**Kick-off: 100 mL amber glass reagent bottle with screw cap**

Research and quality-control laboratories want a small reusable bottle for mixing, storing and pouring light-sensitive buffers and media. We plan 50,000 a year at a factory cost of about €3.00 each.

**Use**
- 100 mL usable, with 25 mL of air above the highest fill level. Levels readable at 40, 60 and 80 mL, within 10%.
- Contents shielded from 300–500 nm light, with the liquid level still visible.
- The last drop must not run down the outside.
- No leak when inverted, from −40 °C to room temperature.
- Gloved hands close it with at most 2.5 N·m and a 100 N pinch. The cap comes off within three turns, and a full bottle can be lifted by it.
- It survives a 3 N·m twist, and 100 N sideways or upwards at the cap's edge.
- Empty mass up to 160 g. It stands on a 15° slope.
- Our seal shows on delivery and peels off by hand before first sterilising.

**Environment**
- Repeated steam at 121 °C for 30 minutes, cap loose; never above 140 °C; sudden 60 °C temperature changes; 70% ethanol and dilute bleach.

**Must fit**
- ISO 4796-1 racks and clamps: body 56 mm across, glass 100 mm high. Racks allow 65 mm across anything above the body.
- GL45 ware to DIN 168-1: 45 × 4 mm round thread, right hand, one start, 30 mm bore. Accessory skirts, 45 mm inside, reach 21 mm below the rim.
- The cap must also close our older GL45 ware, with bores up to 34 mm.

**Our shop**
We are a laboratory glassware maker with a small plastics shop. Formed glass varies by about 1%; only gauged mouth sizes hold ±0.2 mm. Changing the furnace colour costs a week's output. Two people do all assembly and packing, so every extra piece to insert counts.

## Design

**What the brief fixes, and what it leaves**

The racks fix the body at 56 mm and the rim at 100 mm. GL45 fixes the thread and the 30 mm bore. I still have to choose the glass, the colouring, the seal, the pouring edge and the grip. The hard cases are a cold, leak-tight closure on glass that varies, and plastic that must survive steam beside that glass.

I start with the glass. A sudden 60 °C chill puts a surface stress of about E·α·ΔT/(1−ν) into it. For soda-lime that is 70,000 × 9×10⁻⁶ × 60/0.78, or 48 MPa. For borosilicate 3.3 it is 64,000 × 3.3×10⁻⁶ × 60/0.8, or 16 MPa. Scratched laboratory glass should not be trusted at 48 MPa, so soda-lime loses despite its lower price.

Amber can come from a coloured melt or from a stain fired onto the outside. A coloured melt costs a week of furnace output for a run of only 50,000 bottles. I choose the stain. It also leaves the wetted inside as plain glass.

**Fitting 100 mL under a wide neck**

A 2.5 mm wall leaves a 51 mm bore, so 20 mL takes 20,000/(π × 25.5²) = 9.8 mm of height. A 3.5 mm wall would feel sturdier, but it adds 1 mm over about 98 cm² of body and shoulder. That is 22 g on a 140 g product, which breaks the 160 g limit.

With the floor at 3.5 mm, marks at 23.5, 33.3 and 43.1 mm read about 39.5, 59.5 and 79.5 mL. They are shallow moulded hollows, 0.15 mm deep, in place of enamel lines. The blow mould also forms 40, 60 and 80 beside them, about 4 mm high and equally deep, because without figures a reader could not tell 40 mL from 60 mL. A small bead round the shoulder at 61 mm marks the highest fill, about 113 mL. The brim is at about 146 mL, so 33 mL of air remains.

The base is hollow by 0.8 mm, so the bottle stands on an outer ring and does not rock. That ring reaches a radius of about 22.9 mm. With the centre of mass below 60 mm, tipping needs about atan(22.9/60) = 21°.

The bottle is pressed to a first shape and then blown in a split mould. The neck tooling forms the thread and a plunger sizes the bore, so the mouth can be gauged. The process wants generous inside radii and a little draft in the bore, 0.5° here. Below the thread is a collar with a 45° top. It reaches 45 mm diameter only 23.6 mm below the rim, so accessory skirts clear it.

**Two seals without a liner**

A common answer is a faced elastomer disc in the cap. It tolerates poor glass, but it is another wetted piece to buy and insert by hand, and the €3.00 aim and two-person assembly count against it. I mould the seal into the cap instead, in medical polypropylene, which bears steam, ethanol and bleach.

A thin lip that enters the bore is the first candidate. Its bead is 30.5 mm across, about 0.55 mm larger than the bore where it sits. With the bore 0.2 mm large and the bead 0.1 mm small, 0.25 mm remains. Cooling by 60 °C shrinks the bead by 30.5 × 60 × 10⁻⁴ = 0.18 mm, leaving 0.07 mm. That is contact, but little more. Polypropylene also takes a set, and this lip does nothing in a 34 mm bore.

So I add a round-nosed rib, 36.2 mm across, that lands on the flat rim. The screw sets its load, not the bore. At 2 N·m, less about 0.55 N·m of lip drag and with friction of 0.2, the load is 1,450/(0.2 × (22 + 18) + 0.6), or about 170 N. On 34 mm mouths the rib's middle lands 1.1 mm outside the bore, only just clear of a 1 mm edge round, and it must seal alone. That is with the cap centred: the thread's play allows 0.3 mm off centre, which puts one side of the rib on the round.

The lip is 0.4 mm thick where it starts to flare and 0.3 mm at its tip, so it bends in softly and finds the rounded mouth. Between the two, the bead makes it about 0.6 mm thick.

The thread engages for 2.5 turns, or 10 mm. Its lead angle is atan(4/(π × 45)) = 1.6°, far below any likely friction angle, so the cap stays where it is set. The worst twist and pull together load the thread with (3,000 − 550)/8.6 + 100, or about 385 N. Over about 360 mm² of flank that is 1.1 MPa.

**A cap that gloves can turn and lift**

A plain skirt about 50 mm across would need a pinch of 2,000/(0.4 × 50) = 100 N at 2 N·m, with glove friction of 0.4. That uses the whole allowance. A flange 58 mm across needs 86 N and stays inside the 65 mm rack limit. It overhangs the skirt by about 4 mm, enough to hook fingers under, and 120 fine flutes roughen its edge.

A solid flange would sink and cool slowly, so I hollow it from below to 1.8 mm walls. A 100 N upward pull at the edge, over 20 mm of that web alone, would bend it to 100 × 3.2/(20 × 1.8²/6), or about 30 MPa, too much for polypropylene that is steamed again and again. Eight ribs below, one per 20 mm or so of skirt, bring this to about 7 MPa at a rib and, by estimate, 15 MPa midway between two. Eight more stand above, round the crown. The crown's flat top, about 42 mm across, takes writing.

The cap is injection moulded and parts at the flange's lower edge, away from both seals. A centre pin draws first, so the lip can give inward. Then the thread core unscrews while the lower ribs stop the cap from turning.

**Breaking the last drop**

A pouring lip formed in the glass would need no extra piece. But glass needs a rounded edge against chipping, and water wets it, so the drop creeps round. A separate polypropylene ring gives a 0.5 mm edge that water wets poorly. Here I accept an extra piece.

The ring is 41.6 mm across and passes the cap's 42.6 mm thread crests. Its inner cone starts level with the rim and leads the last drop back.

It needs no glue. A barb is moulded to reach about 0.8 mm a side under the glass lip, whose underside slopes at 30° to the axis. As moulded, the barb overlaps that slope by 0.18 mm, so its hoop tension draws the ring down without play. The limits of size can take 0.15 mm of that, which leaves 0.03 mm. At the limits of size the moulded reach is 0.63 to 0.93 mm. At 140 °C, with expansion taken high at 2×10⁻⁴ per kelvin, the ring grows by 19.4 × 120 × 2×10⁻⁴ = 0.47 mm a side, so at least 0.16 mm still holds it. A reach of 0.5 mm, which can be 0.35 mm at worst, would let go. The groove under the lip is 1 mm deep to make room for the barb, and leaves 3.4 mm of glass. The ring is injection moulded, gated at its foot to keep the pouring edge clean, and stripped warm over its 4% undercut.

**Seal and assembly**

The maker's seal is a 12.5 mm disc of 0.1 mm polyester film, bought as adhesive film and die-cut. It sits on the cylindrical part of the body, away from the scale.

Assembly starts with the annealed, stained and marked bottle. The ring is hooked on at one side and rolled over the lip. The cap is screwed on to a set torque, samples are leak-tested, and the seal is rolled on.

**Check against the brief**

- Capacity, air and marks: met by calculation; about 113 mL, 33 mL, and marks within 2% at nominal size, to which a 1% change in the bore adds 2%.
- Light, visible level, and legible marks and figures: to be tested on stained samples.
- Last drop: to be tested.
- Leak-tightness to −40 °C: to be tested. The lip keeps only 0.07 mm at worst, before any set. Set can use that up, and the rim rib must then hold alone, so its load after long storage has to be worked out.
- Closing: designed for 2 N·m and an 86 N pinch; both to be tested.
- Turns: met, just over 2.5.
- Lifting by the cap: met; a full bottle weighs about 2.5 N, which puts only 15 × 2.5/100 = 0.4 MPa into the flange.
- Twist, side load and pull: to be tested on the cap, whose flange sees about 15 MPa between ribs and whose roof bends under the seat. The thread averages only 1.1 MPa, and 100 N sideways puts under 1 MPa into the neck.
- Mass: met, 140 g. Slope: met, about 21°.
- Peelable seal: clean removal to be tested.
- Steam, temperature steps, ethanol and bleach: materials chosen for them; repeated cycles to be tested. For steam the cap must be loosened a full turn, which lifts the lip clear of the rim; at half a turn it still seals, so users must be told. The neck is about 7.5 mm thick at the thread's crests and at the collar, so these are the places to watch.
- Racks and width: met, 56 mm body, 100 mm glass and 58 mm flange.
- GL45 fit: met for thread and skirts; the collar leaves 2.6 mm below accessory skirts. The bore is 30 mm at the mouth, and its draft narrows it to about 29.8 mm some 13 mm down, so long accessory plugs are to be tried. Accessories with a wide flat seal need the pouring ring taken off first; whether the buyer allows that is still to be asked.
- Older ware: to be tested, since only the rim seal works there. The rib should first move outwards, as far as our own rim allows, to keep off the widest mouths' edge round.
- Cost: not costed; glass, stain, mouldings and handwork must be priced against the €3.00 before release. The outside stain and the missing liner serve it.

Three weaknesses remain. In steam the ring grows 0.2 to 0.3 mm a side, more than its overlap of 0.18 mm, so it sits loose, though caught, until it cools. The barb that holds it there also makes it harder to strip and to roll on, and both are to be tried. Polypropylene is brittle at −40 °C, so a dropped cold cap may crack. That stays open: a grade tougher in the cold that also bears steam has to be found for the cap. The seal film must come off before the first sterilising.

design.py (build123d, millimetres) builds the pieces and their assembly, and ends with product, the parts list, where each made piece names the folder of its shop programs. Its other words: bodies: what moves as one, the first standing still; joins: how the copies of a body hold; joints: a tree, each at 0 in the pose drawn; holds_by: the pair that keeps a setting, or hand, or load; stops: copies that meet at the end of a range; order: each copy with the way it comes from, and how far; show: about six seconds of the product at work; comes_out: pulls right out; yearly: how many are made in a year; spec: the ratings, loads, sizes and flows of such a product; lead: screwed in along its way; tolerances: datums, sizes and fits that matter, by piece.

FILE: design.py
"""Amber reagent bottle, 100 mL, with a GL45 screw cap and a pouring ring."""

from math import cos, radians, sin, tan

from build123d import *


# GL45 thread (DIN 168-1), on neck and cap alike: right hand, one start
THREAD_D, PITCH = 45, 4  # a round thread, 44.7 on the glass and 45.3 in the cap; both plain at one size
THREAD_R = THREAD_D / 2
TURNS = 2.5  # from the thread's start until the seat touches

# Bottle: z from the bench
BODY_R = 28
WALL = 2.5
FOOT_R, HEEL_R, HEEL_Z, BODY_Z = 24.3, 26.6, 2.8, 14
PUNT_R0, PUNT_R1, PUNT_H, FLOOR_Z = 15, 20, 0.8, 3.5  # hollow under the base, and the floor inside
SHOULDER_Z0, SHOULDER_Z1 = 53.5, 66
FILL_Z, FILL_W, FILL_H = 61, 2.6, 0.6  # bead on the shoulder: the highest level to fill to
NECK_R, ROOT_R = 21.6, 20.6  # below and above the collar
COLLAR_R, COLLAR_Z0, COLLAR_Z, COLLAR_Z1 = 25.2, 72, 73.7, 78.3  # COLLAR_R: its tip before rounding
THREAD_Z0, THREAD_Z1, RUN_OUT = 83, 94, 1.2
RIM_Z, BORE_R, BORE_DRAFT, MOUTH_ROUND = 100, 15, 0.5, 1  # GL45 mouth, sized by the plunger
THROAT_R, BORE_Z = 18.5, 84  # the inside narrows from the shoulder to the bore
LIP_R, LIP_Z, LIP_ROUND, LIP_SLOPE = 19.4, 98.2, 0.8, 30  # lip for the pouring ring; its underside slopes
GROOVE_R, GROOVE_Z = 18.4, 95.1  # round groove under it, open below the ring for rinsing and prying

# Ticks at 40, 60 and 80 mL; angles about the axis, from +x
TICKS, TICK_Z, TICK_STEP = 3, 23.5, 9.8
TICK_FROM, TICK_ARC = -73, 20
TICK_ROUND, TICK_DEPTH = 1, 0.15
FIGURES, FIGURE_SIZE, FIGURE_ANGLE = ("40", "60", "80"), 6, TICK_FROM + TICK_ARC + 9  # beside the ticks, and as deep
SCALE_H = (TICKS - 1) * TICK_STEP

# Cap: z from the mouth of its skirt
DRAFT = 1
CEILING_Z, SEAT_H, ROOF = 23.6, 3, 2  # GL45 cap: its depth, with the seal 3 below the ceiling
SKIRT_R, SKIRT_DRAFT = 24.2, 3
FLANGE_R, FLANGE_Z0, FLANGE_Z1, FLANGE_ROUND = 29, 12.8, 19.2, 0.7
CROWN_R, CROWN_DRAFT, CROWN_ROUND, CROWN_BLEND = 24.2, 17, 1.5, 3
RIBS, RIB_T, RIB_R, RIB_ROUND, RIB_BLEND = 8, 1.7, 27.6, 0.55, 0.5
CROWN_RIB_ARC, SKIRT_RIB_ARC, SKIRT_RIB_Z = 6, 8, 11.2
FLUTES, FLUTE_R, FLUTE_DEPTH = 120, 1.8, 0.1  # fine grip on the flange's edge
FLANGE_WALL = 1.8  # the flange is hollow from below
MOUTH_R, CAP_THREAD_Z1 = 22.8, 18.4  # plain lead-in below the thread, and the thread's end
ROOM_R, ROOM_Z = 21.3, 19.8  # room for the pouring ring, as wide as the crests of a GL45 cap's thread
SEAT_R, SEAT_W, SEAT_DRAFT = 18.1, 0.6, 5  # round-nosed rib that seals on the rim of mouths of 30 to 34
SEAT_SQUEEZE = 0.05  # what rib and roof give at 2 N m
PLUG_R, PLUG_T, FLARE_Z = BORE_R, 0.4, 18.8  # sealing lip; it flares to its bead, so that it gives softly
TIP_R, TIP_T, TIP_Z = BORE_R, 0.3, 17.5  # its tapered tip leads it into the rounded mouth
SEAL_R, SEAL_Z, SEAL_LAND = BORE_R + 0.25, 18, 0.1  # its bead as moulded, 0.5 larger across than the bore
CAP_H, SEAT_Z, HOLLOW_Z = CEILING_Z + ROOF, CEILING_Z - SEAT_H, FLANGE_Z1 - FLANGE_WALL
CAP_Z = RIM_Z - SEAT_Z - SEAT_SQUEEZE  # the place of the shut cap
CAP_THREAD_Z0 = THREAD_Z1 - TURNS * PITCH - (RIM_Z - SEAT_Z)

# Pouring ring: z from the glass rim; its bore follows the glass lip, and its cone starts level with the rim
RING_R, RING_FOOT_Z, RING_FOOT_W = 20, -3.6, 0.6  # its skirt tapers in to the foot, so that the barb gives softly
EDGE_R, EDGE_W, EDGE_Z = 20.8, 0.5, 1.4  # the pouring edge passes the cap's thread
BARB_R, BARB_SQUEEZE = LIP_R - 0.85, 0.18  # as moulded: it presses on the lip's slope and draws the ring down onto the lip
RAMP_R = LIP_R - 0.5  # the barb's lead-in starts here
RIDGE = LIP_ROUND * (1 - tan(radians(22.5)))  # overhang of the 45 degree flank that lies on the lip's round

# Limits on the diameter where plastic grips glass: the lip and the bore, the ring and the sealing lip
GLASS_BAND, PP_BAND = [-0.2, 0.2], [-0.1, 0.1]

# Sticker: the maker's seal, on peelable adhesive; it is taken off before the first autoclave run
STICKER_D, STICKER_Z, STICKER_ANGLE = 12.5, 38, -155
STICKER_T = 0.1


def lean(height, angle=DRAFT):
    """How far a drafted face leans over that height."""
    return height * tan(radians(angle))


def shoulder(z, proud=0):
    """The point of the shoulder's cone at that height."""
    return BODY_R + (NECK_R - BODY_R) * (z - SHOULDER_Z0) / (SHOULDER_Z1 - SHOULDER_Z0) + proud, z


def under_lip(r):
    """The height at which the underside of the glass lip has that radius."""
    return LIP_Z - (LIP_R - r) / tan(radians(LIP_SLOPE))


def outward(angle):
    return [cos(radians(angle)), sin(radians(angle)), 0]


# Half sections: (r, z), or (r, z, radius) at a rounded corner
BOTTLE_OUTSIDE = [
    (0, PUNT_H), (PUNT_R0, PUNT_H, 15), (PUNT_R1, 0, 15),  # base
    (FOOT_R, 0, 3), (HEEL_R, HEEL_Z, 2), (BODY_R, BODY_Z, 60),  # heel
    (BODY_R, SHOULDER_Z0, 14),  # shoulder, with its fill bead
    (*shoulder(FILL_Z - FILL_W / 2), 1), (*shoulder(FILL_Z, FILL_H), 1.2), (*shoulder(FILL_Z + FILL_W / 2), 1.5),
    (NECK_R, SHOULDER_Z1, 12),
    (NECK_R, COLLAR_Z0, 0.8), (COLLAR_R, COLLAR_Z, 1.2), (ROOT_R, COLLAR_Z1, 1.5),  # collar
    (ROOT_R, THREAD_Z0 - RUN_OUT, 0.8), (THREAD_R, THREAD_Z0),  # GL45 neck
    (THREAD_R, THREAD_Z1), (GROOVE_R, GROOVE_Z, 1.2), (GROOVE_R, under_lip(GROOVE_R), 1.5),  # ring groove
    (LIP_R, LIP_Z, 1), (LIP_R, RIM_Z, LIP_ROUND),  # lip
]
BOTTLE_INSIDE = [
    (0, FLOOR_Z), (HEEL_R - WALL, FLOOR_Z, 3), (BODY_R - WALL, BODY_Z, 60),
    (BODY_R - WALL, SHOULDER_Z0 - WALL / 4, 12), (THROAT_R, SHOULDER_Z1, 12),
    (BORE_R - lean(RIM_Z - BORE_Z, BORE_DRAFT), BORE_Z, 30), (BORE_R, RIM_Z, MOUTH_ROUND),
]
CAP_OUTSIDE = [
    (0, CAP_H), (CROWN_R - lean(CAP_H - FLANGE_Z1, CROWN_DRAFT), CAP_H, CROWN_ROUND),  # crown
    (CROWN_R, FLANGE_Z1, CROWN_BLEND),
    (FLANGE_R - lean(FLANGE_Z1 - FLANGE_Z0), FLANGE_Z1, 1), (FLANGE_R, FLANGE_Z0, FLANGE_ROUND),  # flange
    (FLANGE_R - FLANGE_WALL, FLANGE_Z0, 0.4), (FLANGE_R - FLANGE_WALL - lean(HOLLOW_Z - FLANGE_Z0), HOLLOW_Z, 0.7),
    (SKIRT_R + lean(HOLLOW_Z, SKIRT_DRAFT), HOLLOW_Z, 0.7), (SKIRT_R, 0, 0.4), (0, 0),  # skirt
]
CAP_INSIDE = [
    (0, -1), (SKIRT_R, -1), (SKIRT_R, 0), (MOUTH_R, 0, 0.3),  # mouth
    (THREAD_R, CAP_THREAD_Z0), (THREAD_R, CAP_THREAD_Z1, 0.8),  # GL45 cap
    (ROOM_R + lean(CEILING_Z - ROOM_Z), ROOM_Z, 1), (ROOM_R, CEILING_Z, 1.8),
    (SEAT_R + SEAT_W / 2 + lean(SEAT_H, SEAT_DRAFT), CEILING_Z, 0.5), (SEAT_R + SEAT_W / 2, SEAT_Z, 0.25),  # seat
    (SEAT_R - SEAT_W / 2, SEAT_Z, 0.25), (SEAT_R - SEAT_W / 2 - lean(SEAT_H, SEAT_DRAFT), CEILING_Z, 0.5),
    (PLUG_R + lean(CEILING_Z - FLARE_Z), CEILING_Z, 0.5), (PLUG_R, FLARE_Z),  # sealing lip
    (SEAL_R, SEAL_Z + SEAL_LAND), (SEAL_R, SEAL_Z), (TIP_R, TIP_Z), (TIP_R - TIP_T, TIP_Z),
    (PLUG_R - PLUG_T, FLARE_Z), (PLUG_R - PLUG_T - lean(CEILING_Z - FLARE_Z), CEILING_Z, 0.8), (0, CEILING_Z),
]
BARB_Z = under_lip(BARB_R + BARB_SQUEEZE) - RIM_Z
RING_SECTION = [
    (RAMP_R, RING_FOOT_Z), (RAMP_R + RING_FOOT_W, RING_FOOT_Z), (RING_R, 0, 1),
    (EDGE_R, EDGE_Z), (EDGE_R - EDGE_W, EDGE_Z), (LIP_R - RIDGE, 0),  # pouring edge and cone
    (LIP_R, -RIDGE, LIP_ROUND),  # seat on the lip
    (LIP_R, under_lip(LIP_R + BARB_SQUEEZE) - RIM_Z, 0.3), (BARB_R, BARB_Z, 0.5),  # barb
]


def section(points):
    """The face that a half section encloses, standing in the XZ plane."""
    with BuildSketch(Plane.XZ) as sketch:
        Polygon(*[p[:2] for p in points], align=None)
        for r, z, radius in (p for p in points if len(p) == 3):
            fillet(sketch.vertices().sort_by_distance((r, z, 0))[0], radius)
    return sketch.sketch.face()


def rib(inner_r, root_z, tip_z, arc):
    """A drafted rib along +x: it stands on the flange at root_z, and curves in to tip_z."""
    back_r = RIB_R - arc - 1
    with BuildPart() as blade:
        extrude(section([(back_r, root_z), (RIB_R, root_z), (RIB_R, tip_z, arc), (back_r, tip_z)]), RIB_T / 2, both=True)
        draft(blade.faces().filter_by(Axis.Y), Plane((0, 0, root_z), z_dir=(0, 0, tip_z - root_z)), DRAFT)
        fillet(blade.edges().filter_by(GeomType.ELLIPSE), RIB_ROUND)
        split(bisect_by=Plane.YZ.offset(inner_r))
    return blade.part


def make_bottle():
    tick_r = BODY_R - TICK_DEPTH + TICK_ROUND
    with BuildPart() as tick:
        with BuildSketch(Plane.XZ):
            with Locations((tick_r, 0)):
                Circle(TICK_ROUND)
        revolve(axis=Axis.Z, revolution_arc=TICK_ARC)
        fillet(tick.faces().filter_by(GeomType.PLANE).edges(), 0.9 * TICK_ROUND)
    with BuildPart() as figures:
        with BuildSketch(Plane.YZ.offset(BODY_R - 1)):
            for k, figure in enumerate(FIGURES):
                with Locations((0, TICK_Z + k * TICK_STEP)):
                    Text(figure, FIGURE_SIZE, font_style=FontStyle.BOLD, align=(Align.CENTER, Align.CENTER))
        extrude(amount=2)
        Cylinder(BODY_R - TICK_DEPTH, RIM_Z, align=(Align.CENTER, Align.CENTER, Align.MIN), mode=Mode.SUBTRACT)
    with BuildPart() as bottle:
        revolve(section(BOTTLE_OUTSIDE + BOTTLE_INSIDE[::-1]), Axis.Z)
        with Locations(*[(0, 0, TICK_Z + k * TICK_STEP) for k in range(TICKS)]):
            add(tick.part, rotation=(0, 0, TICK_FROM), mode=Mode.SUBTRACT)
        add(figures.solids(), rotation=(0, 0, FIGURE_ANGLE), mode=Mode.SUBTRACT)
    return bottle.part


def make_cap():
    crown_rib = rib(ROOM_R, FLANGE_Z1 - 1, FLANGE_Z1 + CROWN_RIB_ARC, CROWN_RIB_ARC)
    skirt_rib = rib(SKIRT_R - 1, HOLLOW_Z + 1, SKIRT_RIB_Z - SKIRT_RIB_ARC, SKIRT_RIB_ARC)
    with BuildPart() as cap:
        revolve(section(CAP_OUTSIDE), Axis.Z)
        # Ribs above and below the flange, blended at their roots
        for blade in (crown_rib, skirt_rib):
            with PolarLocations(0, RIBS, start_angle=180 / RIBS):
                add(blade)
            fillet(cap.edges(Select.NEW), RIB_BLEND)
        # Thread, seat and sealing lip
        revolve(section(CAP_INSIDE), Axis.Z, mode=Mode.SUBTRACT)
        # Flutes
        with PolarLocations(FLANGE_R + FLUTE_R - FLUTE_DEPTH, FLUTES, start_angle=180 / FLUTES):
            with Locations((0, 0, FLANGE_Z0)):
                Cylinder(FLUTE_R, FLANGE_Z1 - FLANGE_Z0, rotation=(0, -DRAFT, 0),
                         align=(Align.CENTER, Align.CENTER, Align.MIN), mode=Mode.SUBTRACT)
    return cap.part


def make_pouring_ring():
    with BuildPart() as ring:
        revolve(section(RING_SECTION), Axis.Z)
    return ring.part


def make_sticker():
    """A disc of film, curved to the body, on the +x side of the bottle's axis."""
    with BuildPart() as sticker:
        with BuildSketch():
            Circle(BODY_R + STICKER_T)
            Circle(BODY_R, mode=Mode.SUBTRACT)
        extrude(amount=STICKER_D, both=True)
        with BuildSketch(Plane.YZ):
            Circle(STICKER_D / 2)
        extrude(amount=2 * BODY_R, mode=Mode.INTERSECT)
    return sticker.part


if __name__ == "__main__":
    assembly = Compound(children=[
        Location() * make_bottle(),  # Bottle-1
        Location((0, 0, RIM_Z)) * make_pouring_ring(),  # Pouring ring-1
        Location((0, 0, CAP_Z)) * make_cap(),  # Cap-1
        Location((0, 0, STICKER_Z), (0, 0, STICKER_ANGLE)) * make_sticker(),  # Sticker-1
    ])

NECK_THREAD = {"male": True, "d": THREAD_D, "pitch": PITCH, "from": [0, 0, THREAD_Z0], "to": [0, 0, THREAD_Z1]}
CAP_THREAD = {"male": False, "d": THREAD_D, "pitch": PITCH, "from": [0, 0, CAP_THREAD_Z0], "to": [0, 0, CAP_THREAD_Z1]}
SEAT_AT = 360 * SEAT_SQUEEZE / PITCH
FREE_AT = SEAT_AT + 360 * TURNS
CAP_ON_GLASS = ["Cap-1", "Bottle-1"]
ON_FLANGE = [FLANGE_R, 0, CAP_Z + (FLANGE_Z0 + FLANGE_Z1) / 2]
TWIST = {"joint": "cap", "grip": "Cap-1", "at": ON_FLANGE, "hold": "Bottle-1", "by": [CAP_ON_GLASS], "source": "worked"}
CARRY = {"grip": "Bottle-1", "at": [BODY_R, 0, (BODY_Z + SHOULDER_Z0) / 2], "by": ["weight"], "source": "worked"}
BREAKAWAY = [[0, 0], [1, 1100], [SEAT_AT, 550], [150, 530], [220, 10]]  # N mm: the seat, relaxed by storage, lets go; then the lip drags

product = {
    "name": "Amber reagent bottle, 100 mL, GL45",
    "yearly": 50000,
    "pieces": {
        "Bottle": {"folder": "bottle", "material": "borosilicate glass 3.3", "finish": "amber glass", "threads": [NECK_THREAD]},
        "Pouring ring": {"folder": "pouring_ring", "material": "PP medical", "finish": "clear"},
        "Cap": {"folder": "cap", "material": "PP medical", "finish": "white plastic", "threads": [CAP_THREAD]},
        "Sticker": {"folder": "sticker", "material": "PET", "finish": "#3a4446 plastic"},
    },
    "bodies": {"bottle": ["Bottle-1", "Pouring ring-1", "Sticker-1"], "cap": ["Cap-1"]},
    "joins": [["Pouring ring-1", "Bottle-1", "snap"], ["Sticker-1", "Bottle-1", "glue"]],
    "joints": [{"name": "cap", "type": "screw", "on": "bottle", "moves": "cap", "at": [0, 0, RIM_Z], "axis": [0, 0, 1],
                "pitch": PITCH, "range": [0, FREE_AT], "comes_out": True, "holds_by": CAP_ON_GLASS}],
    "stops": [{"joint": "cap", "at": 0, "between": CAP_ON_GLASS}],
    "order": [
        {"put": ["Bottle-1"]},
        {"put": ["Pouring ring-1"], "from": [0, 0, 1], "travel": 10},  # hooked on at one side and rolled over the lip
        {"put": ["Cap-1"], "path": [[0, 0, PITCH * FREE_AT / 360], [0, 0, 20]], "lead": PITCH, "at": [0, 0, RIM_Z]},
        {"put": ["Sticker-1"], "from": outward(STICKER_ANGLE), "travel": 10},
    ],
    "tolerances": {
        "Bottle": {"features": [{"at": [LIP_R, 0, (LIP_Z + RIM_Z) / 2], "size": GLASS_BAND},
                                {"at": [BORE_R, 0, CAP_Z + SEAL_Z], "size": GLASS_BAND}]},
        "Pouring ring": {"features": [{"at": [LIP_R, 0, (LIP_Z - RIM_Z) / 2], "size": PP_BAND}]},
        "Cap": {"features": [{"at": [PLUG_R + lean(SEAT_Z - FLARE_Z), 0, SEAT_Z], "size": PP_BAND}]},
    },
    "show": [{"move": {"cap": FREE_AT}, "seconds": 3}, {"move": {"cap": 0}, "seconds": 3}],
    "spec": {
        "size": [2 * FLANGE_R, 2 * FLANGE_R, CAP_Z + CAP_H],
        "grams": 140,
        "mates": [["Bottle-1", "GL45 neck"], ["Cap-1", "GL45 cap"]],
        "wetted": ["Bottle-1", "Cap-1", "Pouring ring-1"],
        "meets": ["water", "ethanol", "bleach", "autoclave"],
        "range_c": [-40, 140],  # heated only with the cap loose
        "loads": [  # a hand's full twist, its pinch on the flange, and its pull under it
            {"joint": "cap", "newton_metres": 3},
            {"on": "Cap-1", "newtons": 100, "way": [-1, 0, 0], "at": ON_FLANGE},
            {"on": "Cap-1", "newtons": 100, "way": [0, 0, 1], "at": ON_FLANGE},
        ],
        "acts": [
            {"act": "lift", **CARRY, "mate": "bench", "from": 0, "to": 100, "curve": [[0, 1.4], [100, 1.4]]},
            {"act": "screw cap open", **TWIST, "from": 0, "to": FREE_AT, "curve": [*BREAKAWAY, [FREE_AT, 5]]},
            {"act": "take the free cap away", "mate": "bottle neck", "from": 0, "to": 20, "grip": "Cap-1", "at": ON_FLANGE,
             "hold": "Bottle-1", "by": ["weight"], "curve": [[0, 0.13], [20, 0.13]], "source": "worked"},
            {"act": "tilt to pour", **CARRY, "mate": "beaker", "from": 0, "to": 120, "curve": [[0, 0], [60, -12], [90, -20], [120, -17]]},
            {"act": "screw cap close", **TWIST, "from": FREE_AT, "to": 0,
             "curve": [[FREE_AT, 5], [220, 10], [150, 530], [SEAT_AT, 550], [0, 2000]]},
            {"act": "loosen the cap for the autoclave", **TWIST, "from": 0, "to": 360, "curve": [*BREAKAWAY, [360, 5]]},
        ],
    },
}
